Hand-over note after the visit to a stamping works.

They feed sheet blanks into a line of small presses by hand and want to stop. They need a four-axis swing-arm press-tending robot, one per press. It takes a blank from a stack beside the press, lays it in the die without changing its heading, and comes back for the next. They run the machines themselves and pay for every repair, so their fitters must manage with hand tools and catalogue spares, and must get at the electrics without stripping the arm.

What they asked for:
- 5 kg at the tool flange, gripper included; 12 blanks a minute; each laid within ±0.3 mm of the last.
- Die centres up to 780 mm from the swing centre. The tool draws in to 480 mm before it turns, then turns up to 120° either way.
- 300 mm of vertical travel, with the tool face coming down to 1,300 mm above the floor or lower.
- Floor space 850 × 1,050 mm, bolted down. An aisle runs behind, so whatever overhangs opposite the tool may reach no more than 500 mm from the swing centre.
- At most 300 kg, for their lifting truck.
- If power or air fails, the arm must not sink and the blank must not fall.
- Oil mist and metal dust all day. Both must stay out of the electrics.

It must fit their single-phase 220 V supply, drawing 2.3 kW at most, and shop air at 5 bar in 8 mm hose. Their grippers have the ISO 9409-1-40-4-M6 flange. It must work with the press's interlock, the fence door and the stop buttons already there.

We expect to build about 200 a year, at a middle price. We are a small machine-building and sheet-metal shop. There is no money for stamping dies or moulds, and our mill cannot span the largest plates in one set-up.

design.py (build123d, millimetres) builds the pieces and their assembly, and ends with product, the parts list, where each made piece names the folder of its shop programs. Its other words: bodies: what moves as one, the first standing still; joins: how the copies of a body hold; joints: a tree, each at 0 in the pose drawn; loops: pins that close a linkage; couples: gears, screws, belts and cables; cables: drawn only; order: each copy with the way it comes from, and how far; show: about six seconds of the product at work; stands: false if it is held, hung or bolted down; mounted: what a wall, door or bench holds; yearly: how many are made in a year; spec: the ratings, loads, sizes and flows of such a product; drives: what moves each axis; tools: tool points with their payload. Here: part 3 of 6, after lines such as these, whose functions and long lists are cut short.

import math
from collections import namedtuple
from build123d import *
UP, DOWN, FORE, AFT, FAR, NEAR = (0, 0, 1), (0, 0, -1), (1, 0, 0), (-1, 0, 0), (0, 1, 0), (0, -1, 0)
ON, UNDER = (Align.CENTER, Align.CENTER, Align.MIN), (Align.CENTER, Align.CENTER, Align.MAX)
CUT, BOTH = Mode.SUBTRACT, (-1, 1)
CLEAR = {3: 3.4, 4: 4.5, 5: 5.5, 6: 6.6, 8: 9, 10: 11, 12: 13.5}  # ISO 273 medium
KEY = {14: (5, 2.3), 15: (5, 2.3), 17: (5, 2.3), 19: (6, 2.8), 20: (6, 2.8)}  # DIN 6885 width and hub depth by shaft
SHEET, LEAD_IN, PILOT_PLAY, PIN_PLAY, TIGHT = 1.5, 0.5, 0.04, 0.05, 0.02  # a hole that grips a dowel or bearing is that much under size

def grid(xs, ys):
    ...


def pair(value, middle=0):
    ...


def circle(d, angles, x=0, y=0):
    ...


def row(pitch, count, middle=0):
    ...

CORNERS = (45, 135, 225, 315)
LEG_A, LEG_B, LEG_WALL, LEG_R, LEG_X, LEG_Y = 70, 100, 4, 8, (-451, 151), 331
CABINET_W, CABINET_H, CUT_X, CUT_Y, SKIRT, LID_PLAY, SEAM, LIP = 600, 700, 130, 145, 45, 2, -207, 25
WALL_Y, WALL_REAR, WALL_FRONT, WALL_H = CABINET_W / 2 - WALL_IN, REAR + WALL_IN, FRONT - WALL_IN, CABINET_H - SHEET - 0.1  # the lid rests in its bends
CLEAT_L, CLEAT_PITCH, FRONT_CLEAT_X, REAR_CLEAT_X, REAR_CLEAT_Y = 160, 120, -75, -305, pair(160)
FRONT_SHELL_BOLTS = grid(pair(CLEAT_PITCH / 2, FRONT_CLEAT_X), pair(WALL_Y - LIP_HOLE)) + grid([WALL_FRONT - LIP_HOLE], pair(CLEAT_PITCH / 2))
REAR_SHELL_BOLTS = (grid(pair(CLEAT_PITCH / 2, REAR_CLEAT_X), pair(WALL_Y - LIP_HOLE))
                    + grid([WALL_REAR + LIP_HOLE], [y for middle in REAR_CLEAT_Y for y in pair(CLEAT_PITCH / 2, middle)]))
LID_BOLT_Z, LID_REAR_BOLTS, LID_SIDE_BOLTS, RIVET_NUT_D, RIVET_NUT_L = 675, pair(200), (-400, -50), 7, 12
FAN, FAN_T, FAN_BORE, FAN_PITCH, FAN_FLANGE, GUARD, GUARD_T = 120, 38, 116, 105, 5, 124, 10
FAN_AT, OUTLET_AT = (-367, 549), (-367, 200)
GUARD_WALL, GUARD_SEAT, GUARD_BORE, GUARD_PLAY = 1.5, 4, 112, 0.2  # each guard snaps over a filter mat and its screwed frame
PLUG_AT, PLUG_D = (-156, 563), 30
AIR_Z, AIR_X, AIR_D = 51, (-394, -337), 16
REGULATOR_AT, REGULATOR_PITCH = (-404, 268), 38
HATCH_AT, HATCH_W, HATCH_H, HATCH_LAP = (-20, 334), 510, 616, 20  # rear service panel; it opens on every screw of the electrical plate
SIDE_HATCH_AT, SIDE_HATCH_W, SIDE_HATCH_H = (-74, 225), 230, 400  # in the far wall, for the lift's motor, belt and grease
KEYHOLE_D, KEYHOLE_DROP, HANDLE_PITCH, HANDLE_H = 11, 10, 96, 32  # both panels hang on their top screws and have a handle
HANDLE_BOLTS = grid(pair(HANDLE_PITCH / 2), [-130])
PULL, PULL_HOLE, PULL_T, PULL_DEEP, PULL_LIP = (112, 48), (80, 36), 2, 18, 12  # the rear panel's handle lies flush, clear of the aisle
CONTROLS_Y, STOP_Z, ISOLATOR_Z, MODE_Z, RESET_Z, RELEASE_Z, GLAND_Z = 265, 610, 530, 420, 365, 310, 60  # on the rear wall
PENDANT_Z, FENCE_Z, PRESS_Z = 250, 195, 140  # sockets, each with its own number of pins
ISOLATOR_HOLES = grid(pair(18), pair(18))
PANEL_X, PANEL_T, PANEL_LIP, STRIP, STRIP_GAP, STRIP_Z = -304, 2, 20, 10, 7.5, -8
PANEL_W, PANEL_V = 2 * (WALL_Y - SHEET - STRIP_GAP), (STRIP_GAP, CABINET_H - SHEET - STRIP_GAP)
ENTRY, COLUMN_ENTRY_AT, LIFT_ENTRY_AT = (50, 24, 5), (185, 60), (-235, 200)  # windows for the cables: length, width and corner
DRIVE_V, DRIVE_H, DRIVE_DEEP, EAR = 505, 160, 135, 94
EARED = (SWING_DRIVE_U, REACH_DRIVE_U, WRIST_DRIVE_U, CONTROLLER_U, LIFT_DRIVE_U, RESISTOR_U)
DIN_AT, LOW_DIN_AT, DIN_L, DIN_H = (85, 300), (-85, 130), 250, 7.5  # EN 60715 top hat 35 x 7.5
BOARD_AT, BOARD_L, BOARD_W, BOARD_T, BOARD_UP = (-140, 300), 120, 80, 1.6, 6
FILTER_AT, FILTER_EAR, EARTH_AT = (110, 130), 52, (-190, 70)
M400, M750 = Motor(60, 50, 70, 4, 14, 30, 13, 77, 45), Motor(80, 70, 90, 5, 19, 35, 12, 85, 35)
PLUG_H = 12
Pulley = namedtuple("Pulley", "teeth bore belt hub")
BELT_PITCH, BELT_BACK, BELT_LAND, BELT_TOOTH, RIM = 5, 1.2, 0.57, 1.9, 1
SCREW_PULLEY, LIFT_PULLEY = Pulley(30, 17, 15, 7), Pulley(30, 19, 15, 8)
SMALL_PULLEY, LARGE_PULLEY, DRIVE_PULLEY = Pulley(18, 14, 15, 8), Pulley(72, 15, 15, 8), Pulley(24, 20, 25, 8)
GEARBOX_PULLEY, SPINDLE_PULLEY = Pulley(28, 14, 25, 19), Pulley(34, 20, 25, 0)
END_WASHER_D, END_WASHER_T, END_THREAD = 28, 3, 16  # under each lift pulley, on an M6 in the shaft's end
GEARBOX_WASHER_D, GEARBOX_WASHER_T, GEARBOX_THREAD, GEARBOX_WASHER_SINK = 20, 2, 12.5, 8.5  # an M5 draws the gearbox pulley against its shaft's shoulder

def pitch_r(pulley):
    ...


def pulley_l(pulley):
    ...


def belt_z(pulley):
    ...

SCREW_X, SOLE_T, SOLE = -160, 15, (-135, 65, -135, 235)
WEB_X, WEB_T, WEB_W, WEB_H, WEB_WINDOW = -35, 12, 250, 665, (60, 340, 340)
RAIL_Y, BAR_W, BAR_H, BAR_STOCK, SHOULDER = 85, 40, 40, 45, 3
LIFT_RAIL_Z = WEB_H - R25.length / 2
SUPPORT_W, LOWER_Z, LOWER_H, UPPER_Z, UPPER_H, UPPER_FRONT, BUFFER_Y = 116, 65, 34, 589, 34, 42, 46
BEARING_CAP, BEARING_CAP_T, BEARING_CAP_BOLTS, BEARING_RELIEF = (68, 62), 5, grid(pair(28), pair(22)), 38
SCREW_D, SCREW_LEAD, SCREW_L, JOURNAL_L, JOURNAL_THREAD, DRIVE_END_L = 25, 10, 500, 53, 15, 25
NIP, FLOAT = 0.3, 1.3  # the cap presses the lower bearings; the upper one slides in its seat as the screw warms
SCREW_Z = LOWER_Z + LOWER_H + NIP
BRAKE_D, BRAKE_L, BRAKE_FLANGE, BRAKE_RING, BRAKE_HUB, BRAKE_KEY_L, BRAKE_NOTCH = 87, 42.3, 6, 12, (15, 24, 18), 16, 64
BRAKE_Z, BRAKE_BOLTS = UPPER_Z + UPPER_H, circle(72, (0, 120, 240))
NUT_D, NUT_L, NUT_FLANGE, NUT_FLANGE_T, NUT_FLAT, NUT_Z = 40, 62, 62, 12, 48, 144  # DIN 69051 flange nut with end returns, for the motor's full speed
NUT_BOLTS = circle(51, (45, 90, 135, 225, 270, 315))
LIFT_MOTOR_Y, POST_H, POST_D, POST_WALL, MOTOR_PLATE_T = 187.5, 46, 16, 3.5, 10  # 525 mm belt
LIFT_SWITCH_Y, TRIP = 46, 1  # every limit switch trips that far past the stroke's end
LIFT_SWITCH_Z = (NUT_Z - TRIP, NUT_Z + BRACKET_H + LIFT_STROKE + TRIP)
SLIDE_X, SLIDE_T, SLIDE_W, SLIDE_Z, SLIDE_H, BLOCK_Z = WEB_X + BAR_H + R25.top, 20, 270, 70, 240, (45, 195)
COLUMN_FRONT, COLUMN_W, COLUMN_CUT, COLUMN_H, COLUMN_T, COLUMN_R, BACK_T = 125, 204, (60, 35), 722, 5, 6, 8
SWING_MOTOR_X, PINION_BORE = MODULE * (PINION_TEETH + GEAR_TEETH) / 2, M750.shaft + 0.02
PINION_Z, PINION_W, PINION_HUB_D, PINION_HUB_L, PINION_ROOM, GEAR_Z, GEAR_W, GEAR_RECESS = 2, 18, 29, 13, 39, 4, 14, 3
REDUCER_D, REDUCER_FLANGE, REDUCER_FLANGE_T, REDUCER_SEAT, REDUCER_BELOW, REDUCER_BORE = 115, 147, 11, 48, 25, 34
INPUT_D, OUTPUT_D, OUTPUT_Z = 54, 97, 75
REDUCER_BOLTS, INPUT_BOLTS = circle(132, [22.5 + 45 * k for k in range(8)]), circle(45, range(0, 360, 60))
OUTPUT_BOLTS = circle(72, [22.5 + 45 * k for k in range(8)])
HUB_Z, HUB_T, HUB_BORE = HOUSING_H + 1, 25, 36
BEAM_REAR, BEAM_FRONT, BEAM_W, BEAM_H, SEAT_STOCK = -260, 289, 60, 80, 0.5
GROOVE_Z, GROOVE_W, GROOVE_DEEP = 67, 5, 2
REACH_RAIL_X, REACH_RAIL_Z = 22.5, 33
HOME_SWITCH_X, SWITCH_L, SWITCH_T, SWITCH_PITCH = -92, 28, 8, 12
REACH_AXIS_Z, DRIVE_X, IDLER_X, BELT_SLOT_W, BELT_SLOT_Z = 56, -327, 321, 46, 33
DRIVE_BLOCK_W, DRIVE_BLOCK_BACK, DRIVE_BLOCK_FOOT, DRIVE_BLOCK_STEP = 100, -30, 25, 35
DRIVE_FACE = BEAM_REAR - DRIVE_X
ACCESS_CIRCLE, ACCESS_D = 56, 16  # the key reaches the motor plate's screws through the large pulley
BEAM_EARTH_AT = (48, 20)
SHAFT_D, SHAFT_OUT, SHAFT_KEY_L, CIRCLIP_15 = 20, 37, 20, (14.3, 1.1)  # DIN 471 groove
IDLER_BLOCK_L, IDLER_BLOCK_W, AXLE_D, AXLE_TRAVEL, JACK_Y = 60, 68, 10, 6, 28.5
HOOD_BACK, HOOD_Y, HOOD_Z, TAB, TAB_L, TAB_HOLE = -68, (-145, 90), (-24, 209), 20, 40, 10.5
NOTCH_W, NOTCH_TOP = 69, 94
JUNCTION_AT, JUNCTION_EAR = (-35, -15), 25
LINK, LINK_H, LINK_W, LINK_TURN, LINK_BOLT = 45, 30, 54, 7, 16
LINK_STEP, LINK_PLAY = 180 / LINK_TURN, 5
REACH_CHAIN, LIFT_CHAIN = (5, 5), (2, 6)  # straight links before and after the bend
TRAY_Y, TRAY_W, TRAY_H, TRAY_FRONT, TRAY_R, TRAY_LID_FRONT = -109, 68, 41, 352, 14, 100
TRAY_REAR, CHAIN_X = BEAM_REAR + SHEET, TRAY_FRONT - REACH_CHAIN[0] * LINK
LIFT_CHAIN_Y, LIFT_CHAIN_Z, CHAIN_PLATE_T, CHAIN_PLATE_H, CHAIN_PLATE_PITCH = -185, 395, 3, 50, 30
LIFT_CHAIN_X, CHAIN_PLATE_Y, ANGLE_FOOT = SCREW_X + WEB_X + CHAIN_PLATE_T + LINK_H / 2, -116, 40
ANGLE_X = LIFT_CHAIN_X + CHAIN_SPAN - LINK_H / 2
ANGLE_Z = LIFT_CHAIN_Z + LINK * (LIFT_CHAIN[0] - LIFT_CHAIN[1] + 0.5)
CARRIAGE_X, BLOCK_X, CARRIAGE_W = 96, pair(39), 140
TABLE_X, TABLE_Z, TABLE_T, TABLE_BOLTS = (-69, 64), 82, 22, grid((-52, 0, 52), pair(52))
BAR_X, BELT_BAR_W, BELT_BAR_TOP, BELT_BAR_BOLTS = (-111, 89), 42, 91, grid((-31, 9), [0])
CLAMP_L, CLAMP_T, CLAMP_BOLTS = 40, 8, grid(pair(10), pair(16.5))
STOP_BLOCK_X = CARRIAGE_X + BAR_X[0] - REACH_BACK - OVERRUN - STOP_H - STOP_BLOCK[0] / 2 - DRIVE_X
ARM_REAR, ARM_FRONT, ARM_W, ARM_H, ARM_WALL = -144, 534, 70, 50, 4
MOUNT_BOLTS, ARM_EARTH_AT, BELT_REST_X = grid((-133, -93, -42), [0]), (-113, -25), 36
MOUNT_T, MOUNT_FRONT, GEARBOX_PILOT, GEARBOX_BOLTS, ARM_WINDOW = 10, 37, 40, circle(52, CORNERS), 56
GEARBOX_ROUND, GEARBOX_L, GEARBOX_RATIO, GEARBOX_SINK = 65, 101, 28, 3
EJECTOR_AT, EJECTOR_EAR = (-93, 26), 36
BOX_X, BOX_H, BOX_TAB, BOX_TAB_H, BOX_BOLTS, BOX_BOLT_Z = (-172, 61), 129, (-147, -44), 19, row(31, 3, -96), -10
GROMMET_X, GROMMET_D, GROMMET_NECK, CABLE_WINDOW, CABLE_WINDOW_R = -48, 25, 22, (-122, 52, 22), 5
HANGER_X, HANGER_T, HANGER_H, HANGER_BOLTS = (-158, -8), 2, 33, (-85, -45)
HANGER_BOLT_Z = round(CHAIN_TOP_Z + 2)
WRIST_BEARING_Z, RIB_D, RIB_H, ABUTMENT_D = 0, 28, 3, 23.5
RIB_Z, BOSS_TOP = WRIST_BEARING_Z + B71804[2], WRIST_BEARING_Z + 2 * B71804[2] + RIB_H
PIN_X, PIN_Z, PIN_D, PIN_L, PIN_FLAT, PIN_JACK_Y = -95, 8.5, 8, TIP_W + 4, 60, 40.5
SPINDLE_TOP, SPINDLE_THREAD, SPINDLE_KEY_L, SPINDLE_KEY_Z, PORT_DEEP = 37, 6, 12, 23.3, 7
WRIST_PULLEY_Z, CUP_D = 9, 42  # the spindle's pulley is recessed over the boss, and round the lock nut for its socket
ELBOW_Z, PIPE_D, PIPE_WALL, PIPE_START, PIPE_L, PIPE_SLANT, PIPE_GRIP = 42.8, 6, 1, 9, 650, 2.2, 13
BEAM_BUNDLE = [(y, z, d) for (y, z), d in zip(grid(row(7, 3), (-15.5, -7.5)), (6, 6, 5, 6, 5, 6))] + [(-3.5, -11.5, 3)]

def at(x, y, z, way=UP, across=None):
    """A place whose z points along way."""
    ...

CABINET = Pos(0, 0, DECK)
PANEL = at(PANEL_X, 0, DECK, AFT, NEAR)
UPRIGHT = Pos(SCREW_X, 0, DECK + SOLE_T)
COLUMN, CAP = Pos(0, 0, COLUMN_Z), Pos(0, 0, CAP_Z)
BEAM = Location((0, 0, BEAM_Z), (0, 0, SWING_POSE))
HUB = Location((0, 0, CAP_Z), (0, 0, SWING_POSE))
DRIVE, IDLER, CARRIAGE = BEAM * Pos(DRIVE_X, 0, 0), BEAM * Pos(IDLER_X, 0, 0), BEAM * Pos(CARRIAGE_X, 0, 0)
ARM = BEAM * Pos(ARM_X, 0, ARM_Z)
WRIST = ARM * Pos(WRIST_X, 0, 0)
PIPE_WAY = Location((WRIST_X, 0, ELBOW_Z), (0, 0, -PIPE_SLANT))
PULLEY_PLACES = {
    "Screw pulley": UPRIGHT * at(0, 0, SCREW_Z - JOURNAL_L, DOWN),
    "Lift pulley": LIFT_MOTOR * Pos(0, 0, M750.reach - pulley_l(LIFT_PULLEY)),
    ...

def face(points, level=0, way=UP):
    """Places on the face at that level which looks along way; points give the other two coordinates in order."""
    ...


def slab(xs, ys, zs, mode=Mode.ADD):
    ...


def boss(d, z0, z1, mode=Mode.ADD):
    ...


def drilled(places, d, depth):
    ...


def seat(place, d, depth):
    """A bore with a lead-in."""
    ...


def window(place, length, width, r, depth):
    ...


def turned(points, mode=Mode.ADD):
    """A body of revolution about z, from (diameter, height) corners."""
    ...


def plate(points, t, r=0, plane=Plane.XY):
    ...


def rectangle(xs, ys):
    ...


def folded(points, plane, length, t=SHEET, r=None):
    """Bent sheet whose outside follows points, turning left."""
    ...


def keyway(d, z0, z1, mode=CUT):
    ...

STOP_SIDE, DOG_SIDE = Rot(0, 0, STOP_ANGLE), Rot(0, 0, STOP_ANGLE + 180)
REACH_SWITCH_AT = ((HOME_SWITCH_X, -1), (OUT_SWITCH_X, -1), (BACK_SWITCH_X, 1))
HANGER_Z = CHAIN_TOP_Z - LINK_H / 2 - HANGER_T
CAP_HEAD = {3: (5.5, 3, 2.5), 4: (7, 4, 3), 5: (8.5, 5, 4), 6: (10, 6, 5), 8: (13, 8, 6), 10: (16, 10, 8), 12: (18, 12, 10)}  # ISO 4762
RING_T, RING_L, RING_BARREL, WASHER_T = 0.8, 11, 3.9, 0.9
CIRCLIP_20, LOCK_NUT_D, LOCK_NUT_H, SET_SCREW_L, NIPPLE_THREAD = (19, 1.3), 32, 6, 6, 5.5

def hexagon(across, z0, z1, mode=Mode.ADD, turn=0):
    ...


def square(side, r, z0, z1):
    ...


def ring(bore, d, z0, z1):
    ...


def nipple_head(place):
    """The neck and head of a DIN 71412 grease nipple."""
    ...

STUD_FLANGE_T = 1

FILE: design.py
def make_brake_rotor():
    bore, hub, length = BRAKE_HUB
    with BuildPart() as part:
        boss(hub, 0, length)
        boss(bore + 0.02, 0, length, CUT)
        keyway(bore, 0, length)
    return part.part


def make_ball_nut():
    with BuildPart() as part:
        boss(NUT_FLANGE, -NUT_FLANGE_T, 0)
        slab(pair(NUT_FLAT / 2), pair(NUT_FLANGE), pair(NUT_L), Mode.INTERSECT)
        boss(NUT_D, 0, NUT_L - NUT_FLANGE_T)
        boss(SCREW_D + 0.04, -NUT_L, NUT_L, CUT)
        drilled(face(NUT_BOLTS), CLEAR[6], NUT_FLANGE_T)
        slab((NUT_FLAT / 2, NUT_FLAT / 2 + 12), pair(4), pair(4, -NUT_FLANGE_T / 2))  # an angled nipple, greased from below with the lift up
        nipple_head(at(NUT_FLAT / 2 + 8, 0, -NUT_FLANGE_T / 2 - 4, DOWN))
    return part.part


MOTOR_FLANGE, PLUG_L, PLUG_W, PILOT_H = {M400: 6.5, M750: 8}, 22, 20, 3


def motor_case(motor, z0, z1):
    """A length of a motor's case, with a flute at each corner for the screws."""
    square(motor.frame, 4, z0, z1)
    flute = CAP_HEAD[motor.screw][0] + 1.5
    with Locations((0, 0, z0)):
        with PolarLocations(motor.pcd / 2, 4, CORNERS[0]):
            Cylinder(flute / 2, z1 - z0, align=ON, mode=CUT)
            Box(motor.frame / 2, flute, z1 - z0, align=(Align.MIN, Align.CENTER, Align.MIN), mode=CUT)


def motor_plug(motor, z):
    slab((-motor.frame / 2 - PLUG_H, -motor.frame / 2), pair(PLUG_W / 2), pair(PLUG_L / 2, z))


def plug_z(motor):
    """Where the power and encoder plugs sit."""
    back = -motor.shield - motor.stator
    return back + 15, back - motor.encoder / 2 - 2


def make_end_shield(motor):
    with BuildPart() as part:
        motor_case(motor, -motor.shield, -MOTOR_FLANGE[motor])
        square(motor.frame, 4, -MOTOR_FLANGE[motor], 0)
        boss(motor.pilot, 0, PILOT_H)
        boss(motor.shaft + 1.06, -motor.shield, PILOT_H, CUT)
        drilled(face(circle(motor.pcd, CORNERS)), CLEAR[motor.screw], MOTOR_FLANGE[motor])
    return part.part


def make_stator(motor):
    back = -motor.shield - motor.stator
    with BuildPart() as part:
        motor_case(motor, back, -motor.shield)
        motor_plug(motor, plug_z(motor)[0])
        boss(motor.frame / 2 + 1, back + 8, -motor.shield, CUT)
        boss(motor.shaft + 1.06, back, back + 8, CUT)
    return part.part


def make_encoder(motor):
    front = -motor.shield - motor.stator
    with BuildPart() as part:
        motor_case(motor, front - motor.encoder, front)
        chamfer(part.faces().sort_by(Axis.Z)[0].edges(), 1)
        motor_plug(motor, plug_z(motor)[1])
    return part.part


def make_rotor(motor):
    back, neck = 0.1 - motor.shield - motor.stator, motor.shaft + 1
    with BuildPart() as part:
        turned([(0, back), (neck, back), (neck, back + 8), (motor.frame / 2, back + 8), (motor.frame / 2, -motor.shield - 0.1), (neck, -motor.shield - 0.1),
                (neck, PILOT_H),
                (motor.shaft, PILOT_H), (motor.shaft, motor.reach - LEAD_IN), (motor.shaft - 2 * LEAD_IN, motor.reach), (0, motor.reach)])
        keyway(motor.shaft, motor.reach - SHAFT_KEY_L - 2, motor.reach - 2, Mode.ADD)
        if motor == M750:
            drilled([Pos(0, 0, motor.reach)], 6, END_THREAD)
    return part.part


REDUCER_LOW, REDUCER_TOP, REDUCER_SPLIT, INPUT_Z = REDUCER_SEAT - REDUCER_BELOW, OUTPUT_Z - 8, 52, GEAR_Z + GEAR_W - GEAR_RECESS


def reducer_core(play):
    """Outlines of the input and of the output, each with the collar that its bearings hold."""
    d_in, d_out, z = INPUT_D + 2 * play, OUTPUT_D + 2 * play, REDUCER_SPLIT
    return ([(d_in, INPUT_Z), (d_in, z - 22 - play), (d_in + 16, z - 22 - play), (d_in + 16, z - 7 + play), (d_in, z - 7 + play), (d_in, z - 0.1)],
            [(d_out + 8, z + 0.1 - play), (d_out + 8, z + 8 + play), (d_out, z + 8 + play), (d_out, OUTPUT_Z)])


def make_reducer_housing():
    low, high = reducer_core(0.05)
    with BuildPart() as part:
        turned([(low[0][0], REDUCER_LOW), *low[1:-1], (low[-1][0], high[0][1]), *high[:-1], (high[-1][0], REDUCER_TOP), (REDUCER_D, REDUCER_TOP),
                (REDUCER_D, REDUCER_LOW)])
        ring(REDUCER_D, REDUCER_FLANGE, REDUCER_SEAT, REDUCER_SEAT + REDUCER_FLANGE_T)
        drilled(face(REDUCER_BOLTS, REDUCER_SEAT + REDUCER_FLANGE_T), CLEAR[6], REDUCER_FLANGE_T)
    return part.part


def make_reducer_input():
    outline = reducer_core(0)[0]
    with BuildPart() as part:
        turned([(REDUCER_BORE, INPUT_Z), *outline, (REDUCER_BORE, outline[-1][1])])
        drilled(face(INPUT_BOLTS, INPUT_Z, DOWN), 4, 11)
    return part.part


def make_reducer_output():
    outline = reducer_core(0)[1]
    with BuildPart() as part:
        turned([(REDUCER_BORE, outline[0][1]), *outline, (REDUCER_BORE, OUTPUT_Z)])
        drilled(face(OUTPUT_BOLTS, OUTPUT_Z), 6, 15)
    return part.part


GEARBOX_SHAFT_L, GEARBOX_SPLIT, GEARBOX_CORE = 42, -50, 30
GEARBOX_MOTOR_HOLES = face(circle(M400.pcd, CORNERS), -GEARBOX_L, DOWN)


def make_gearbox_housing():
    with BuildPart() as part:
        boss(M400.frame, -GEARBOX_ROUND, 0)
        square(M400.frame, 4, -GEARBOX_L, -GEARBOX_ROUND)
        boss(GEARBOX_PILOT, 0, PILOT_H)
        boss(GEARBOX_CORE + 0.06, -GEARBOX_L, -5, CUT)
        boss(17.06, -5, PILOT_H, CUT)
        boss(M400.pilot + PILOT_PLAY, -GEARBOX_L, PILOT_H + 1 - GEARBOX_L, CUT)
        drilled(face(GEARBOX_BOLTS), 5, 12)
        drilled(GEARBOX_MOTOR_HOLES, M400.screw, 12)
    return part.part


def make_gearbox_input():
    with BuildPart() as part:
        boss(GEARBOX_CORE, PILOT_H + 2 - GEARBOX_L, GEARBOX_SPLIT - 0.1)
        boss(M400.shaft, -GEARBOX_L, M400.reach - GEARBOX_L, CUT)
        keyway(M400.shaft, -GEARBOX_L, M400.reach - GEARBOX_L)
    return part.part


def make_gearbox_output():
    with BuildPart() as part:
        boss(GEARBOX_CORE, GEARBOX_SPLIT, -5.05)
        boss(17, -6, PILOT_H + 1)
        boss(GEARBOX_PULLEY.bore, 0, GEARBOX_SHAFT_L)
        chamfer(part.faces().sort_by(Axis.Z)[-1].edges(), LEAD_IN)
        keyway(GEARBOX_PULLEY.bore, GEARBOX_SHAFT_L - 27, GEARBOX_SHAFT_L - 2, Mode.ADD)
        drilled([Pos(0, 0, GEARBOX_SHAFT_L)], 5, GEARBOX_THREAD)
    return part.part


def hub_d(pulley):
    return min(pulley.bore + 14, round(2 * pitch_r(pulley)) - 3)

def toothed_wheel(pulley):
    """The toothed rim between its two flanges, above the hub."""
    r, length = pitch_r(pulley) - BELT_LAND, pulley_l(pulley)
    with BuildSketch(Plane.XY.offset(pulley.hub)) as rim:
        Circle(r)
        with PolarLocations(r - 0.6, pulley.teeth):
            Circle(1.55, mode=CUT)
    extrude(rim.sketch, amount=length - pulley.hub)
    for z in (pulley.hub, length - RIM):
        boss(round(2 * r + 5), z, z + RIM)


def set_screw_at(pulley):
    return at(0, -pulley.bore / 2 - SET_SCREW_L, pulley.hub / 2, NEAR)


def make_pulley(pulley):
    with BuildPart() as part:
        toothed_wheel(pulley)
        if pulley.hub:
            boss(hub_d(pulley), 0, pulley.hub)
            drilled([at(0, -pulley.bore, pulley.hub / 2, NEAR), set_screw_at(pulley)], 4, pulley.bore)
            seat(at(0, 0, 0, DOWN), pulley.bore + 0.02, pulley.hub)
        else:  # drawn against the bearing by the lock nut
            nose = BOSS_TOP - WRIST_PULLEY_Z
            boss(CUP_D, 0, nose + 1, CUT)
            boss(ABUTMENT_D, nose, nose + 1)
            boss(CUP_D, pulley_l(pulley) - LOCK_NUT_H, pulley_l(pulley), CUT)
        if pulley == LARGE_PULLEY:
            drilled(face(circle(ACCESS_CIRCLE, range(30, 360, 60)), pulley_l(pulley)), ACCESS_D, pulley_l(pulley))
        if pulley == GEARBOX_PULLEY:
            drilled([Pos(0, 0, pulley_l(pulley))], GEARBOX_WASHER_D + 1, GEARBOX_WASHER_SINK)
        boss(pulley.bore + 0.02, -1, pulley_l(pulley), CUT)
        keyway(pulley.bore, -1, pulley_l(pulley))
    return part.part


IDLER_WHEEL = Pulley(DRIVE_PULLEY.teeth, 16, DRIVE_PULLEY.belt, 0)


def make_idler_wheel():
    with BuildPart() as part:
        toothed_wheel(IDLER_WHEEL)
        boss(IDLER_WHEEL.bore + 0.06, 0, pulley_l(IDLER_WHEEL), CUT)
    return part.part


def make_idler_sleeve():
    half, wheel, d = BELT_SLOT_W / 2 - 0.1, pulley_l(IDLER_WHEEL) / 2 + 0.05, IDLER_WHEEL.bore
    with BuildPart() as part:
        turned([(AXLE_D, -half), (d + 3, -half), (d + 3, -wheel), (d, -wheel), (d, wheel), (d + 3, wheel), (d + 3, half), (AXLE_D, half)])
    return part.part


def make_belt(first, second, centres, toothed=BOTH):
    """Round a pulley at the origin and one on +x; teeth are drawn on the free runs only, and not where a clamp travels"""
    r1, r2 = pitch_r(first), pitch_r(second)
    lean = math.asin((r1 - r2) / centres)
    run, along, out = centres * math.cos(lean), Vector(math.cos(lean), -math.sin(lean)), Vector(math.sin(lean), math.cos(lean))
    tooth = ((-1.6, 0), (-0.8, BELT_TOOTH), (0.8, BELT_TOOTH), (1.6, 0))

    def free_run(h, side, teeth):
        spots = [(0, 0), *[(s + u, deep) for s in teeth if side in toothed for u, deep in tooth], (run, 0)]
        return [Vector(p.X, side * p.Y) for p in [out * (r1 + h - deep) + along * s for s, deep in spots]]

    def loop(h, teeth):
        lower, upper = [free_run(h, side, teeth) for side in BOTH]
        return Wire([*Wire.make_polygon(upper, False).edges(), Edge.make_three_point_arc(upper[-1], (centres + r2 + h, 0), lower[-1]),
                     *Wire.make_polygon(lower, False).edges(), Edge.make_three_point_arc(lower[0], (-r1 - h, 0), upper[0])])
    with BuildPart() as part:
        extrude(Pos(0, 0, -first.belt / 2) * Face(loop(BELT_BACK, []), [loop(-BELT_LAND, row(BELT_PITCH, int(run / BELT_PITCH) - 6, run / 2))]),
                amount=first.belt, dir=UP)
    return part.part


CLAMP_Z = REACH_AXIS_Z + pitch_r(DRIVE_PULLEY) - BELT_LAND


def make_belt_clamp():
    with BuildPart() as part:
        slab(pair(CLAMP_L / 2), pair(BELT_BAR_W / 2), (-CLAMP_T, 0))
        with Locations(*grid(row(BELT_PITCH, 9), [0])):
            slab(pair(1.7), pair(DRIVE_PULLEY.belt / 2 + 0.5), (-BELT_TOOTH - 0.1, 0), CUT)
        drilled(face(CLAMP_BOLTS), 4, CLAMP_T)
    return part.part


LINK_WALL, LINK_PIN, LINK_BAR, END_BAR = 2.8, 10, 3, 5
END_LINK_HOLES = [p for level, way in ((LINK_H / 2, UP), (-LINK_H / 2, DOWN)) for p in face(grid([LINK / 2], pair(LINK_BOLT)), level, way)]


def make_chain_link(end=False):
    outer, inner, bar = LINK_W / 2, LINK_W / 2 - 2 * LINK_WALL - 0.4, END_BAR if end else LINK_BAR
    with BuildPart() as part:
        slab(pair(5, LINK / 2), pair(outer), pair(LINK_H / 2))
        slab((0, LINK), pair(inner), pair(LINK_H / 2 - bar), CUT)
        for side in BOTH:
            for x, y in ((0, outer - LINK_WALL), (LINK, inner)):
                with Locations(at(x, side * y, 0, (0, side, 0))):
                    boss(LINK_H, 0, LINK_WALL)
                    slab((0, LINK / 2 - x), pair(LINK_H / 2), (0, LINK_WALL))
                    boss(LINK_PIN, 0, outer - inner - 0.5) if x else boss(LINK_PIN + 0.2, 0, LINK_WALL, CUT)
        if end:
            drilled(END_LINK_HOLES, 4, bar)
    return part.part


def cable_holes(bundle, x, length):
    for y, z, d in bundle:
        drilled([at(x, y, z, FORE)], d, length)


def make_cable_clamp(bundle):  # a slit rubber block that the end bracket's bars squeeze
    with BuildPart() as part:
        slab(pair(5, LINK / 2), pair(LINK_W / 2 - 2 * LINK_WALL - 0.4), pair(LINK_H / 2 - END_BAR))
        cable_holes(bundle, LINK, LINK)
    return part.part


def make_cable_entry():  # a slit rubber block that shuts the hood's notch under the beam
    front, floor, half = DRIVE_FACE + SHEET, HOOD_Z[0], NOTCH_W / 2
    with BuildPart() as part:
        slab((front - 8, front), pair(half), (floor, 0))
        slab((front, front + 2), pair(half + 2), (floor, 0))
        slab((DRIVE_FACE - 2, DRIVE_FACE), pair(half + 2), (floor + 5, 0))
        slab((front - 10, front - 8), pair(half), (floor + SHEET, floor + SHEET + 2))
        cable_holes(BEAM_BUNDLE, front + 2, 12)
    return part.part


def make_edge_grommet():  # lines a cable window
    length, width, lip = *CABLE_WINDOW[1:], 1.5
    with BuildPart() as part:
        for over, z, t in ((2, -SHEET - lip, lip), (0, -SHEET, SHEET), (2, 0, lip)):
            plate(rectangle(pair(length / 2 + over), pair(width / 2 + over)), t, CABLE_WINDOW_R + over, Plane.XY.offset(z))
        window(Pos(0, 0, lip), length - 2 * lip, width - 2 * lip, CABLE_WINDOW_R - lip, SHEET + 2 * lip)
    return part.part


def make_plate_entry(bundle):  # a slit rubber block that shuts a window of the electrical plate round its cables
    (length, width, r), lip = ENTRY, 2
    with BuildPart() as part:
        for over, z, t in ((lip, -PANEL_T - lip, lip), (0, -PANEL_T, PANEL_T), (lip, 0, lip)):
            plate(rectangle(pair(length / 2 + over), pair(width / 2 + over)), t, r + over, Plane.XY.offset(z))
        for u, v, d in bundle:
            drilled([Pos(u, v, lip)], d, PANEL_T + 2 * lip)
    return part.part


def make_plate_seal():  # stuck on the electrical plate's three lips; walls and lid squeeze it by a quarter
    half, top = [edge - PANEL_T + STRIP for edge in (PANEL_W / 2, PANEL_V[1])]
    with BuildPart() as part:
        slab(pair(half), (SHEET, top), (STRIP_Z - STRIP, STRIP_Z))
        slab(pair(half - STRIP), (SHEET, top - STRIP), (STRIP_Z - STRIP, STRIP_Z), CUT)
    return part.part


def make_floor_seal():  # stuck on the base; the electrical plate's lower edge presses into it
    with BuildPart() as part:
        slab(pair(WALL_Y - 2 * SHEET), (0, STRIP), (STRIP_Z, STRIP_Z + STRIP))
    return part.part


def make_cable_tie():
    with BuildPart() as part:
        with BuildSketch(Plane.YZ):
            RectangleRounded(23.4, 17.4, 4.2)
            RectangleRounded(21, 15, 3, mode=CUT)
        extrude(amount=1.8, both=True)
        slab(pair(3.1), pair(3.2), (-12.1, -7.5))
    return part.part


# Bought: sensors, air and panel fittings
SWITCH_W, SWITCH_SEAT, EAR_T = 10, 5, 2


def make_proximity_switch():
    with BuildPart() as part:
        plate(rectangle(pair(SWITCH_L / 2), pair(SWITCH_W / 2)), SWITCH_T, 1)
        drilled(face(grid(pair(SWITCH_PITCH / 2), [0]), SWITCH_T), CLEAR[3], SWITCH_T)
        drilled(face(grid(pair(SWITCH_PITCH / 2), [0]), SWITCH_T), 6, SWITCH_T - SWITCH_SEAT)
    return part.part


def eared(length, width, height, ear):
    """A case along x on a foot with a screw hole at each end."""
    plate(rectangle(pair(length / 2), pair(width / 2)), height, 2)
    plate(rectangle(pair(ear + 6), pair(width / 2)), EAR_T, 2)
    drilled(face(grid(pair(ear), [0]), EAR_T), CLEAR[4], EAR_T)


EJECTOR, JUNCTION, FILTER, RESISTOR = (56, 16, 35), (40, 24, 20), (84, 56, 45), (DRIVE_H, 40, 20)


def make_ejector():
    with BuildPart() as part:
        eared(*EJECTOR, EJECTOR_EAR)
        with Locations((EJECTOR[0] / 4, 0)):
            boss(12, EJECTOR[2], EJECTOR[2] + 20)  # silencer
        with Locations(*grid(pair(6, -EJECTOR[0] / 4), [0])):
            slab(pair(5), pair(EJECTOR[1] / 2 - 1), (EJECTOR[2], EJECTOR[2] + 14))  # pilots of the supply and blow-off valves
    return part.part


def make_case(size, ear):
    with BuildPart() as part:
        eared(*size, ear)
    return part.part


# The rotary elbow turns on a hollow stud that passes right through it and is tightened from above by a 3 mm key
SWIVEL_Z, SWIVEL_D, SWIVEL_STEM, SWIVEL_NECK, SWIVEL_BORE = ELBOW_Z - SPINDLE_TOP, 12, 7, 5.4, 2.5
SWIVEL_BODY, SWIVEL_ROOM = pair(4.4, SWIVEL_Z), pair(1.5, SWIVEL_Z)
ELBOW_L, PIPE_ELBOW_L, COLLET_D = PIPE_START + PIPE_GRIP, 17, PIPE_D - 0.08  # the push-in collets bite into the pipe


def make_rotary_stud():
    low, high = SWIVEL_BODY[0] - 0.1, SWIVEL_BODY[1] + 0.1
    with BuildPart() as part:
        turned([(0, -4), (5, -4), (5, 0), (8.5, 0), (8.5, low), (SWIVEL_STEM, low), (SWIVEL_STEM, high), (8.5, high), (8.5, high + 2), (0, high + 2)])
        turned(rectangle((SWIVEL_NECK, SWIVEL_STEM), SWIVEL_ROOM), CUT)
        boss(SWIVEL_BORE, -4, SWIVEL_ROOM[1], CUT)
        drilled([at(SWIVEL_STEM / 2, 0, SWIVEL_Z, FORE)], SWIVEL_BORE - 0.1, SWIVEL_STEM)
        hexagon(3, high - 1.5, high + 2, CUT)
    return part.part


def make_rotary_elbow():
    with BuildPart() as part:
        boss(SWIVEL_D, *SWIVEL_BODY)
        with Locations(at(0, 0, SWIVEL_Z, AFT)):
            boss(8.6, 0, ELBOW_L)
            boss(SWIVEL_BORE, 0, ELBOW_L, CUT)
            boss(COLLET_D, PIPE_START, ELBOW_L, CUT)
        boss(SWIVEL_STEM + 0.06, *SWIVEL_BODY, CUT)
        boss(SWIVEL_D - 2, *SWIVEL_ROOM, CUT)
    return part.part


def make_pipe_elbow():
    with BuildPart() as part:
        slab(pair(5.2), pair(5.2), pair(5.2))
        with Locations(at(0, 0, 0, FORE), at(0, 0, 0)):
            boss(10, 0, PIPE_ELBOW_L)
            boss(COLLET_D, PIPE_ELBOW_L - PIPE_GRIP, PIPE_ELBOW_L, CUT)
            slab(pair(1.7), pair(1.7), (-1.7, PIPE_ELBOW_L), CUT)
    return part.part


def make_arm_plug():
    with BuildPart() as part:
        plate(rectangle(pair(ARM_H / 2), pair(ARM_W / 2)), 2, ARM_WALL)
        slab(pair(ARM_H / 2 - ARM_WALL + TIGHT), pair(ARM_W / 2 - ARM_WALL + TIGHT), (-6, 0))
        slab(pair(ARM_H / 2 - ARM_WALL - 2), pair(ARM_W / 2 - ARM_WALL - 2), (-6, 0), CUT)
    return part.part


def make_grommet():
    bore, rim = GROMMET_D - 6, GROMMET_D + 5
    with BuildPart() as part:
        turned([(bore, -SHEET - 2), (rim - 1, -SHEET - 2), (rim, -SHEET), (GROMMET_D, -SHEET), (GROMMET_D, 0), (rim, 0), (rim - 1, 2), (bore, 2)])
    return part.part


def make_hole_plug():
    d = PLUG_D - 0.1
    with BuildPart() as part:
        turned([(0, 0), (d - 2.6, 0), (d - 2.6, -10), (d - 1, -10), (d + 1.1, -SHEET - 1), (d, -SHEET), (d, 0), (PLUG_D + 5, 0), (PLUG_D + 5, 1),
                (PLUG_D + 3, 1.5), (0, 1.5)])
        with Locations((0, 0, -0.8)):
            with PolarLocations(PLUG_D / 2, 6):
                Box(8, 2.6, 10, align=UNDER, mode=CUT)
    return part.part


FAN_HOLES, FAN_HUB = grid(pair(FAN_PITCH / 2), pair(FAN_PITCH / 2)), 54
GUARD_IN, GUARD_ROOF, GUARD_R, GUARD_SPOKE = GUARD / 2 - GUARD_WALL, GUARD_T - GUARD_WALL, 4, 9
BARB, BARB_H, BARB_L = 0.7, 1.6, 20


def make_fan_guard():
    with BuildPart() as part:
        square(GUARD, GUARD_R, 0, GUARD_T)
        window(at(0, 0, 0, DOWN), 2 * GUARD_IN, 2 * GUARD_IN, GUARD_R - GUARD_WALL, GUARD_ROOF)
        boss(GUARD_BORE, 0, GUARD_T, CUT)
        boss(24, GUARD_ROOF, GUARD_T)
        for d in range(32, GUARD_BORE - 4, 12):
            ring(d, d + 5, GUARD_ROOF, GUARD_T)
        with Locations(*[Rot(0, 0, a) for a in CORNERS[:2]]):
            slab(pair(FAN_BORE / 2), pair(GUARD_SPOKE / 2), (GUARD_ROOF, GUARD_T))
        for side in BOTH:  # a barb in the middle of the upper and the lower wall
            plate([(side * GUARD_IN, 0), (side * (GUARD_IN - BARB), BARB_H), (side * GUARD_IN, BARB_H)], BARB_L, plane=Plane.YZ.offset(-BARB_L / 2))
    return part.part


def make_filter_frame():
    half = GUARD_IN - GUARD_PLAY
    with BuildPart() as part:
        square(2 * half, GUARD_R - GUARD_WALL, 0, GUARD_SEAT)
        boss(GUARD_BORE, 0, GUARD_SEAT, CUT)
        with Locations(*[Rot(0, 0, a) for a in CORNERS[:2]]):
            slab(pair(FAN_BORE / 2), pair(1.5), (1, GUARD_SEAT))
        for side in BOTH:
            slab(pair(BARB_L / 2 + 1), (side * (half - BARB), side * half), (0, BARB_H), CUT)
        drilled(face(FAN_HOLES, GUARD_SEAT), CLEAR[4], GUARD_SEAT)
    return part.part


def make_filter_mat():  # its corners are cut back round the screws
    with BuildPart() as part:
        slab(pair(GUARD_IN - GUARD_PLAY), pair(GUARD_IN - GUARD_PLAY), (GUARD_SEAT, GUARD_ROOF))
        chamfer(part.edges().filter_by(Axis.Z), 22)
    return part.part


def make_fan_frame():
    with BuildPart() as part:
        square(FAN, 6, 0, FAN_FLANGE)
        square(FAN, 6, FAN_T - FAN_FLANGE, FAN_T)
        boss(FAN - 0.4, 0, FAN_T)
        with Locations(*FAN_HOLES):
            boss(9, 0, FAN_T)
            boss(4.3, 0, FAN_T, CUT)
        boss(FAN_BORE - 0.4, 0, FAN_T, CUT)
        boss(FAN_HUB, 0, 4.5)
        with Locations(*[Rot(0, 0, a) for a in CORNERS[:2]]):
            slab(pair(FAN_BORE / 2), pair(2), (0, 4.5))
    return part.part


def make_fan_rotor():
    with BuildPart() as part:
        boss(FAN_HUB, 4.5, FAN_T - 2)
        with Locations(*[Rot(0, 0, 72 * k) * Pos(0, 0, FAN_T / 2 + 1.5) * Rot(40, 0, 0) for k in range(5)]):
            slab((FAN_HUB / 2 - 8, FAN_BORE / 2 - 5), pair(20), pair(0.8))
    return part.part


UNION_OUT, UNION_IN, REGULATOR, DRAIN_L = 14, 20, (50, 44, 30, 90), 10


def make_bulkhead_union():
    with BuildPart() as part:
        hexagon(19, 0, 5)
        boss(14, 0, UNION_OUT)
        boss(AIR_D, -UNION_IN, 0)
        boss(8, -UNION_IN, UNION_OUT, CUT)
    return part.part


def make_panel_nut(d, across, h):
    with BuildPart() as part:
        hexagon(across, 0, h)
        boss(d, 0, h, CUT)
    return part.part


def make_regulator():
    width, deep, half, bowl = REGULATOR
    with BuildPart() as part:
        slab(pair(width / 2), (-half, 8), (0, deep))
        with Locations(at(0, 0, deep / 2, FAR)):
            boss(30, 0, 45)
            boss(38, -bowl, 0)
            boss(14, -bowl - DRAIN_L, -bowl)  # automatic drain
        drilled(face(grid(pair(REGULATOR_PITCH / 2), [0]), 0, DOWN), 4, 8)
    return part.part


BUTTON_DEEP, ISOLATOR_DEEP, SOCKET_DEEP, GLAND_H = 47, 31, 12, 27


def make_stop_button():
    with BuildPart() as part:
        turned([(0, -14), (22, -14), (22, 0), (29.5, 0), (29.5, 11), (20, 11), (20, 20), (40, 20), (40, 33), (30, 39), (0, 39)])
    return part.part


def make_reset_button():
    with BuildPart() as part:
        turned([(0, -14), (22, -14), (22, 0), (29.5, 0), (29.5, 11), (23, 11), (23, 10), (0, 10)])
    return part.part


def make_release_button():  # it lies deep in a collar, so that nothing presses it by chance
    with BuildPart() as part:
        turned([(0, -14), (22, -14), (22, 0), (32, 0), (32, 20), (26, 20), (26, 10), (0, 10)])
    return part.part


def make_mode_switch():
    with BuildPart() as part:
        turned([(0, -14), (22, -14), (22, 0), (30, 0), (30, 9), (19, 9), (19, 20), (0, 20)])
        slab(pair(1), pair(11), (20, 42))  # its key
    return part.part


def make_handle():
    half = HANDLE_PITCH / 2
    with BuildPart() as part:
        folded([(half + 5, 0), (half + 5, HANDLE_H + 10), (-half - 5, HANDLE_H + 10), (-half - 5, 0)], Plane.XZ.offset(-HANDLE_BOLTS[0][1] - 5), 10, 10, 6)
        drilled(face(HANDLE_BOLTS, 0, DOWN), 4, 10)
    return part.part


def make_flush_pull():  # fingers reach up behind its upper lip
    y, long, high = HANDLE_BOLTS[0][1], PULL_HOLE[0] / 2 - 0.2, PULL_HOLE[1] / 2 - 0.2
    with BuildPart() as part:
        plate(rectangle(pair(PULL[0] / 2), pair(PULL[1] / 2, y)), PULL_T, 4)
        plate(rectangle(pair(long), pair(high, y)), -PULL_DEEP, 3)
        slab(pair(long - PULL_T), pair(high - PULL_T, y), (PULL_T - PULL_DEEP, 0), CUT)
        slab(pair(long - PULL_T), (y - high + PULL_T + PULL_LIP, y + high - PULL_T), (-1, PULL_T), CUT)
        drilled(face(HANDLE_BOLTS, PULL_T), CLEAR[4], PULL_T)
    return part.part


def make_contact_block():
    with BuildPart() as part:
        slab(pair(15), pair(19), (-BUTTON_DEEP, -SHEET))
        boss(22, -14.5, 0, CUT)
    return part.part


def make_isolator_knob():
    with BuildPart() as part:
        square(48, 3, 0, 5)
        boss(29, 5, 8)
        plate(rectangle(pair(4), pair(17)), 25, 3)
        boss(6, -SHEET - 5, 0)
        drilled(face(ISOLATOR_HOLES, 5), CLEAR[4], 5)
    return part.part


def make_isolator_body():
    with BuildPart() as part:
        square(43, 4, -ISOLATOR_DEEP, -SHEET)
        boss(6.1, -SHEET - 5.5, 0, CUT)
        drilled(face(ISOLATOR_HOLES, -SHEET), 4, 12)
    return part.part


def make_socket(pins):
    with BuildPart() as part:
        turned([(0, -SOCKET_DEEP), (20, -SOCKET_DEEP), (20, -2.5), (24, -2.5), (24, 0), (20, 0), (20, 13), (17, 13), (17, 2), (0, 2)])
        with Locations(*circle(5, row(120, 3)), *circle(12, row(360 / (pins - 3), pins - 3))):
            boss(1, 2, 10)
    return part.part


def make_gland():
    with BuildPart() as part:
        hexagon(25, 0, 6.5)
        hexagon(25, 11, GLAND_H - 6)
        turned([(0, -9), (20, -9), (20, 0), (21, 0), (21, GLAND_H - 3), (16, GLAND_H), (0, GLAND_H)])
        boss(10, -9, GLAND_H, CUT)
    return part.part


# Bought: switchgear on the electrical plate
PORT_Z, PORT_H, DIN_W, DIN_CROWN = (30, 65, 100, 115), 8, 35, 27
DC_BUS_Z, DC_BUS_LEAD_U = 48, 7  # each drive's socket for the shared DC bus, and the two leads in it
BREAKER, CONTACTOR, RELAY, TERMINALS, EARTH_BLOCK = (36, 84, 74), (45, 78, 84), (45, 98, 90), (40, 56, 48), (76, 56, 48)
SUPPLY, PROTECTOR = (63, 125, 121), (45, 90, 98)


def make_amplifier(width, dc_bus=True):
    """A servo drive or the controller, with fins at one side and a row of keyed sockets at each end."""
    with BuildPart() as part:
        eared(DRIVE_H, width, DRIVE_DEEP, EAR)
        with Locations(*[(0, width / 2, z) for z in row(10, 11, DRIVE_DEEP / 2)]):
            slab(pair(DRIVE_H / 2), (-10, 0), pair(3), CUT)
        with Locations(*[(0, 0, z) for z in PORT_Z]):
            slab(pair(DRIVE_H / 2 + PORT_H), pair(11), pair(6))
        if dc_bus:
            slab((0, DRIVE_H / 2 + PORT_H), pair(11), pair(6, DC_BUS_Z))
    return part.part


def make_din_rail():
    half, crown = DIN_W / 2, DIN_CROWN / 2
    right = [(crown, 0), (crown, DIN_H - 1), (half, DIN_H - 1), (half, DIN_H), (crown - 1, DIN_H), (crown - 1, 1)]
    with BuildPart() as part:
        plate(right + [(-y, z) for y, z in right[::-1]], DIN_L, plane=Plane.YZ.offset(-DIN_L / 2))
        drilled(face(grid(pair(DIN_L / 2 - 10), [0]), 1), CLEAR[4], 1)
    return part.part


def make_rail_device(size):
    (width, length, height), edge = size, DIN_W / 2
    with BuildPart() as part:
        slab(pair(width / 2), pair(length / 2), (DIN_H, height - 20))
        slab(pair(width / 2), pair(length / 4), (DIN_H, height))
        for side in BOTH:  # a catch on a springy arm at each edge of the rail
            slab(pair(width / 2), (side * (edge - 1), side * (edge + 2.5)), (DIN_H, DIN_H + 15), CUT)
            plate([(side * y, DIN_H + z) for y, z in ((edge, 15), (edge, -1), (edge - 0.6, -1), (edge + 0.4, -4), (edge + 1.2, -4), (edge + 1.2, 15))], width,
                  plane=Plane.YZ.offset(-width / 2))
    return part.part


# Where the pieces sit
def on(frame, places):
    return [frame * place for place in places]


def links(frame, straight, moved=0):
    """Each link's place and angle, with the bend rolled on by so many links."""
    angles = [LINK_STEP * min(max(k + 1 - straight[0] - moved, 0), LINK_TURN) for k in range(sum(straight) + LINK_TURN - 1)]
    spot, places = Vector(), []
    for angle in angles:
        places.append(frame * Location(spot, (0, -angle, 0)))
        spot += Vector(LINK, 0, 0).rotate(Axis.Y, -angle)
    return places, angles


Chain = namedtuple("Chain", "frame straight start end")
CHAINS = {"lift": Chain(at(LIFT_CHAIN_X, LIFT_CHAIN_Y, LIFT_CHAIN_Z, FORE, UP), LIFT_CHAIN, "frame", "column"),
          "reach": Chain(BEAM * Pos(CHAIN_X, TRAY_Y, SHEET + LINK_H / 2), REACH_CHAIN, "beam", "carriage")}
LINKS = {name: links(*chain[:2])[0] for name, chain in CHAINS.items()}
LEGS = [Location((x, y, 0), (0, 0, 180 * (y < 0))) for x, y in grid(LEG_X, pair(LEG_Y))]
CLEATS = on(CABINET, [Location((x, y, 0), (0, 0, turn)) for x, y, turn in (
    (FRONT_CLEAT_X, SHEET - WALL_Y, 0), (FRONT_CLEAT_X, WALL_Y - SHEET, 180), (WALL_FRONT - SHEET, 0, 90),
    (REAR_CLEAT_X, SHEET - WALL_Y, 0), (REAR_CLEAT_X, WALL_Y - SHEET, 180), *[(WALL_REAR + SHEET, y, -90) for y in REAR_CLEAT_Y])])
BARS = [UPRIGHT * at(WEB_X, side * RAIL_Y, LIFT_RAIL_Z, FORE, (0, 0, -side)) for side in BOTH]
LIFT_RAILS = [bar * Pos(0, 0, BAR_H) for bar in BARS]
LIFT_BLOCKS = [UPRIGHT * at(WEB_X + BAR_H, y, SLIDE_Z + z, FORE, DOWN) for z in BLOCK_Z for y in pair(RAIL_Y)]  # their nipples point down, away from the lid
LIFT_SWITCHES = [UPRIGHT * at(WEB_X, LIFT_SWITCH_Y, z, FORE, UP) for z in LIFT_SWITCH_Z]
LOWER, UPPER, SCREW, NUT, BRAKE = [UPRIGHT * Pos(0, 0, z) for z in (LOWER_Z, UPPER_Z, SCREW_Z, NUT_Z, BRAKE_Z)]
SLIDE, MOTOR_PLATE = UPRIGHT * Pos(SLIDE_X, 0, SLIDE_Z), UPRIGHT * Pos(0, LIFT_MOTOR_Y, POST_H)
CHAIN_PLATE, CHAIN_ANGLE = Pos(SCREW_X + WEB_X, LIFT_CHAIN_Y, LIFT_CHAIN_Z + LINK / 2), Pos(ANGLE_X, -COLUMN_W / 2, ANGLE_Z)
FLANKS = [(side * BEAM_W / 2, (0, side, 0)) for side in BOTH]
REACH_RAILS = [BEAM * at(REACH_RAIL_X, y, REACH_RAIL_Z, way) for y, way in FLANKS]
REACH_BLOCKS = [CARRIAGE * at(x, y, REACH_RAIL_Z, way, nipple) for x, nipple in zip(BLOCK_X, (AFT, FORE)) for y, way in FLANKS]
REACH_SWITCHES = [BEAM * at(x, side * BEAM_W / 2, GROOVE_Z, (0, side, 0)) for x, side in REACH_SWITCH_AT]
SWING_STOP, SWING_DOG = CAP * STOP_SIDE, HUB * DOG_SIDE * Pos(0, 0, HUB_Z)
PIPE_ELBOW = PIPE_WAY * Pos(PIPE_GRIP - PIPE_START - PIPE_L - PIPE_ELBOW_L, 0, 0)
TABLE, BELT_BAR, MOUNT = CARRIAGE * Pos(0, 0, TABLE_Z), CARRIAGE * Pos(0, 0, BELT_BAR_TOP), ARM * Pos(0, 0, ARM_H)
IDLER_AXLE, TENSION_PIN = IDLER * at(0, 0, REACH_AXIS_Z, NEAR), WRIST * at(PIN_X, 0, PIN_Z, NEAR)
REACH_PLATE, HANGER = DRIVE * Pos(0, -DRIVE_BLOCK_W / 2, 0), ARM * Pos(0, 0, HANGER_Z)
JUNCTION_BOX = DRIVE * Location((*JUNCTION_AT, HOOD_Z[0] + SHEET), (0, 0, 90))
EJECTOR_UNIT = MOUNT * Location((*EJECTOR_AT, MOUNT_T))
GUARDS = on(CABINET, face([FAN_AT], -WALL_Y, NEAR) + face([OUTLET_AT], WALL_Y, FAR))
FAN_UNIT = GUARDS[0] * at(0, 0, -SHEET, DOWN)
UNIONS = on(CABINET, face(grid(AIR_X, [AIR_Z]), -WALL_Y, NEAR))
STOP_BUTTON, ISOLATOR, MODE_SWITCH, RESET_BUTTON, RELEASE_BUTTON, GLAND, *SOCKETS = on(CABINET, face(
    grid([CONTROLS_Y], (STOP_Z, ISOLATOR_Z, MODE_Z, RESET_Z, RELEASE_Z, GLAND_Z, PRESS_Z, FENCE_Z, PENDANT_Z)), WALL_REAR, AFT))
SOCKET_PINS = {"Socket": 10, "Fence socket": 12, "Pendant socket": 14}
HATCHES = on(CABINET, [at(WALL_REAR, *HATCH_AT, AFT), *face([SIDE_HATCH_AT], WALL_Y, FAR)])
BEHIND = at(0, 0, -SHEET, DOWN)
UPRIGHT_UNITS = {u: PANEL * Location((u, DRIVE_V, 0), (0, 0, 90)) for u in EARED}
BOARD = PANEL * Pos(*BOARD_AT, BOARD_UP)
PINION, REAR_STOP = CAP * Pos(SWING_MOTOR_X, 0, PINION_Z), DRIVE * Pos(STOP_BLOCK_X, 0, BEAM_H)
# An earth stud inside each painted panel and on the base, its ring pointing along x
STUDS = {host: CABINET * place for host, place in {
    "Base plate": at(-430, 150, 0), "Front shell": at(-170, WALL_Y - SHEET, 480, NEAR, DOWN), "Rear shell": at(-380, WALL_Y - SHEET, 90, NEAR),
    "Lid": at(-440, 250, CABINET_H - SHEET, DOWN), "Service panel": at(WALL_REAR, 100, 200, FORE, DOWN), "Side panel": at(-140, WALL_Y, 330, NEAR, DOWN)}.items()}
BEAM_EARTH, ARM_EARTH = DRIVE * face([BEAM_EARTH_AT], -DRIVE_BLOCK_W / 2, NEAR)[0], MOUNT * Pos(*ARM_EARTH_AT, MOUNT_T)
# Each earthing point, and the ways that its rings point
EARTH_POINTS = [(PANEL * Pos(*EARTH_AT, 0), (-90, 0)), *[(stud * Pos(0, 0, STUD_FLANGE_T), [0]) for stud in STUDS.values()], (BEAM_EARTH, (-90, 180)), (ARM_EARTH, [0])]
EARTH_RINGS = [place * Location((0, 0, k * RING_T), (0, 0, turn)) for place, turns in EARTH_POINTS for k, turn in enumerate(turns)]


def on_rail(u, rail=DIN_AT):
    return PANEL * Pos(u, rail[1], 0)


def key_at(frame, d, z):
    return frame * at(d / 2 + KEY[d][1] - KEY[d][0] - 0.3, 0, z, FORE, UP)


def belt_at(first, pulley, toward):
    """The middle of a belt on its first pulley, with x toward the second."""
    plane = Plane(first * Pos(0, 0, belt_z(pulley)))
    way = toward.position - plane.origin
    return Location(Plane(plane.origin, x_dir=way - plane.z_dir * way.dot(plane.z_dir), z_dir=plane.z_dir))


def holes_of(frames, points, level):
    return [frame * place for frame in frames for place in face(points, level)]


def motor_bolts(frame, motor):
    return on(frame, face(circle(motor.pcd, CORNERS), -MOTOR_FLANGE[motor], DOWN))


def link_bolts(link, side, sheet):
    return on(link, face(grid([LINK / 2], pair(LINK_BOLT)), side * (LINK_H / 2 + sheet), (0, 0, side)))


# Fasteners by their job: the piece, its body, its places, and what it is pressed into
# Cap screws are class 12.9; screws, set screws, buffers, lock nuts and the fan's nuts go in with medium threadlocker, but for those of covers and earth wires
Fixing = namedtuple("Fixing", "piece body places into", defaults=[None])
LID_REAR, LID_SIDE, SIDE_LIP_BOLTS = grid(LID_REAR_BOLTS, [LID_BOLT_Z]), grid(LID_SIDE_BOLTS, [LID_BOLT_Z]), FRONT_SHELL_BOLTS[:4] + REAR_SHELL_BOLTS[:4]

SWITCH_HOLES, LOWER_TOP, BLOCK_FACE = grid(pair(SWITCH_PITCH / 2), [0]), LOWER_H + NIP + BEARING_CAP_T, DRIVE_FACE - DRIVE_BLOCK_FOOT
BOX_POINTS, HANGER_POINTS, BEAM_HUB = grid(BOX_BOLTS, [BOX_BOLT_Z]), grid(HANGER_BOLTS, [HANGER_BOLT_Z]), HUB_Z + HUB_T
END_WASHERS = {name: PULLEY_PLACES[name] * Pos(0, 0, pulley_l(pulley)) for name, pulley in (("Screw pulley", SCREW_PULLEY), ("Lift pulley", LIFT_PULLEY))}
GEARBOX_WASHER = PULLEY_PLACES["Gearbox pulley"] * Pos(0, 0, pulley_l(GEARBOX_PULLEY) - GEARBOX_WASHER_SINK)
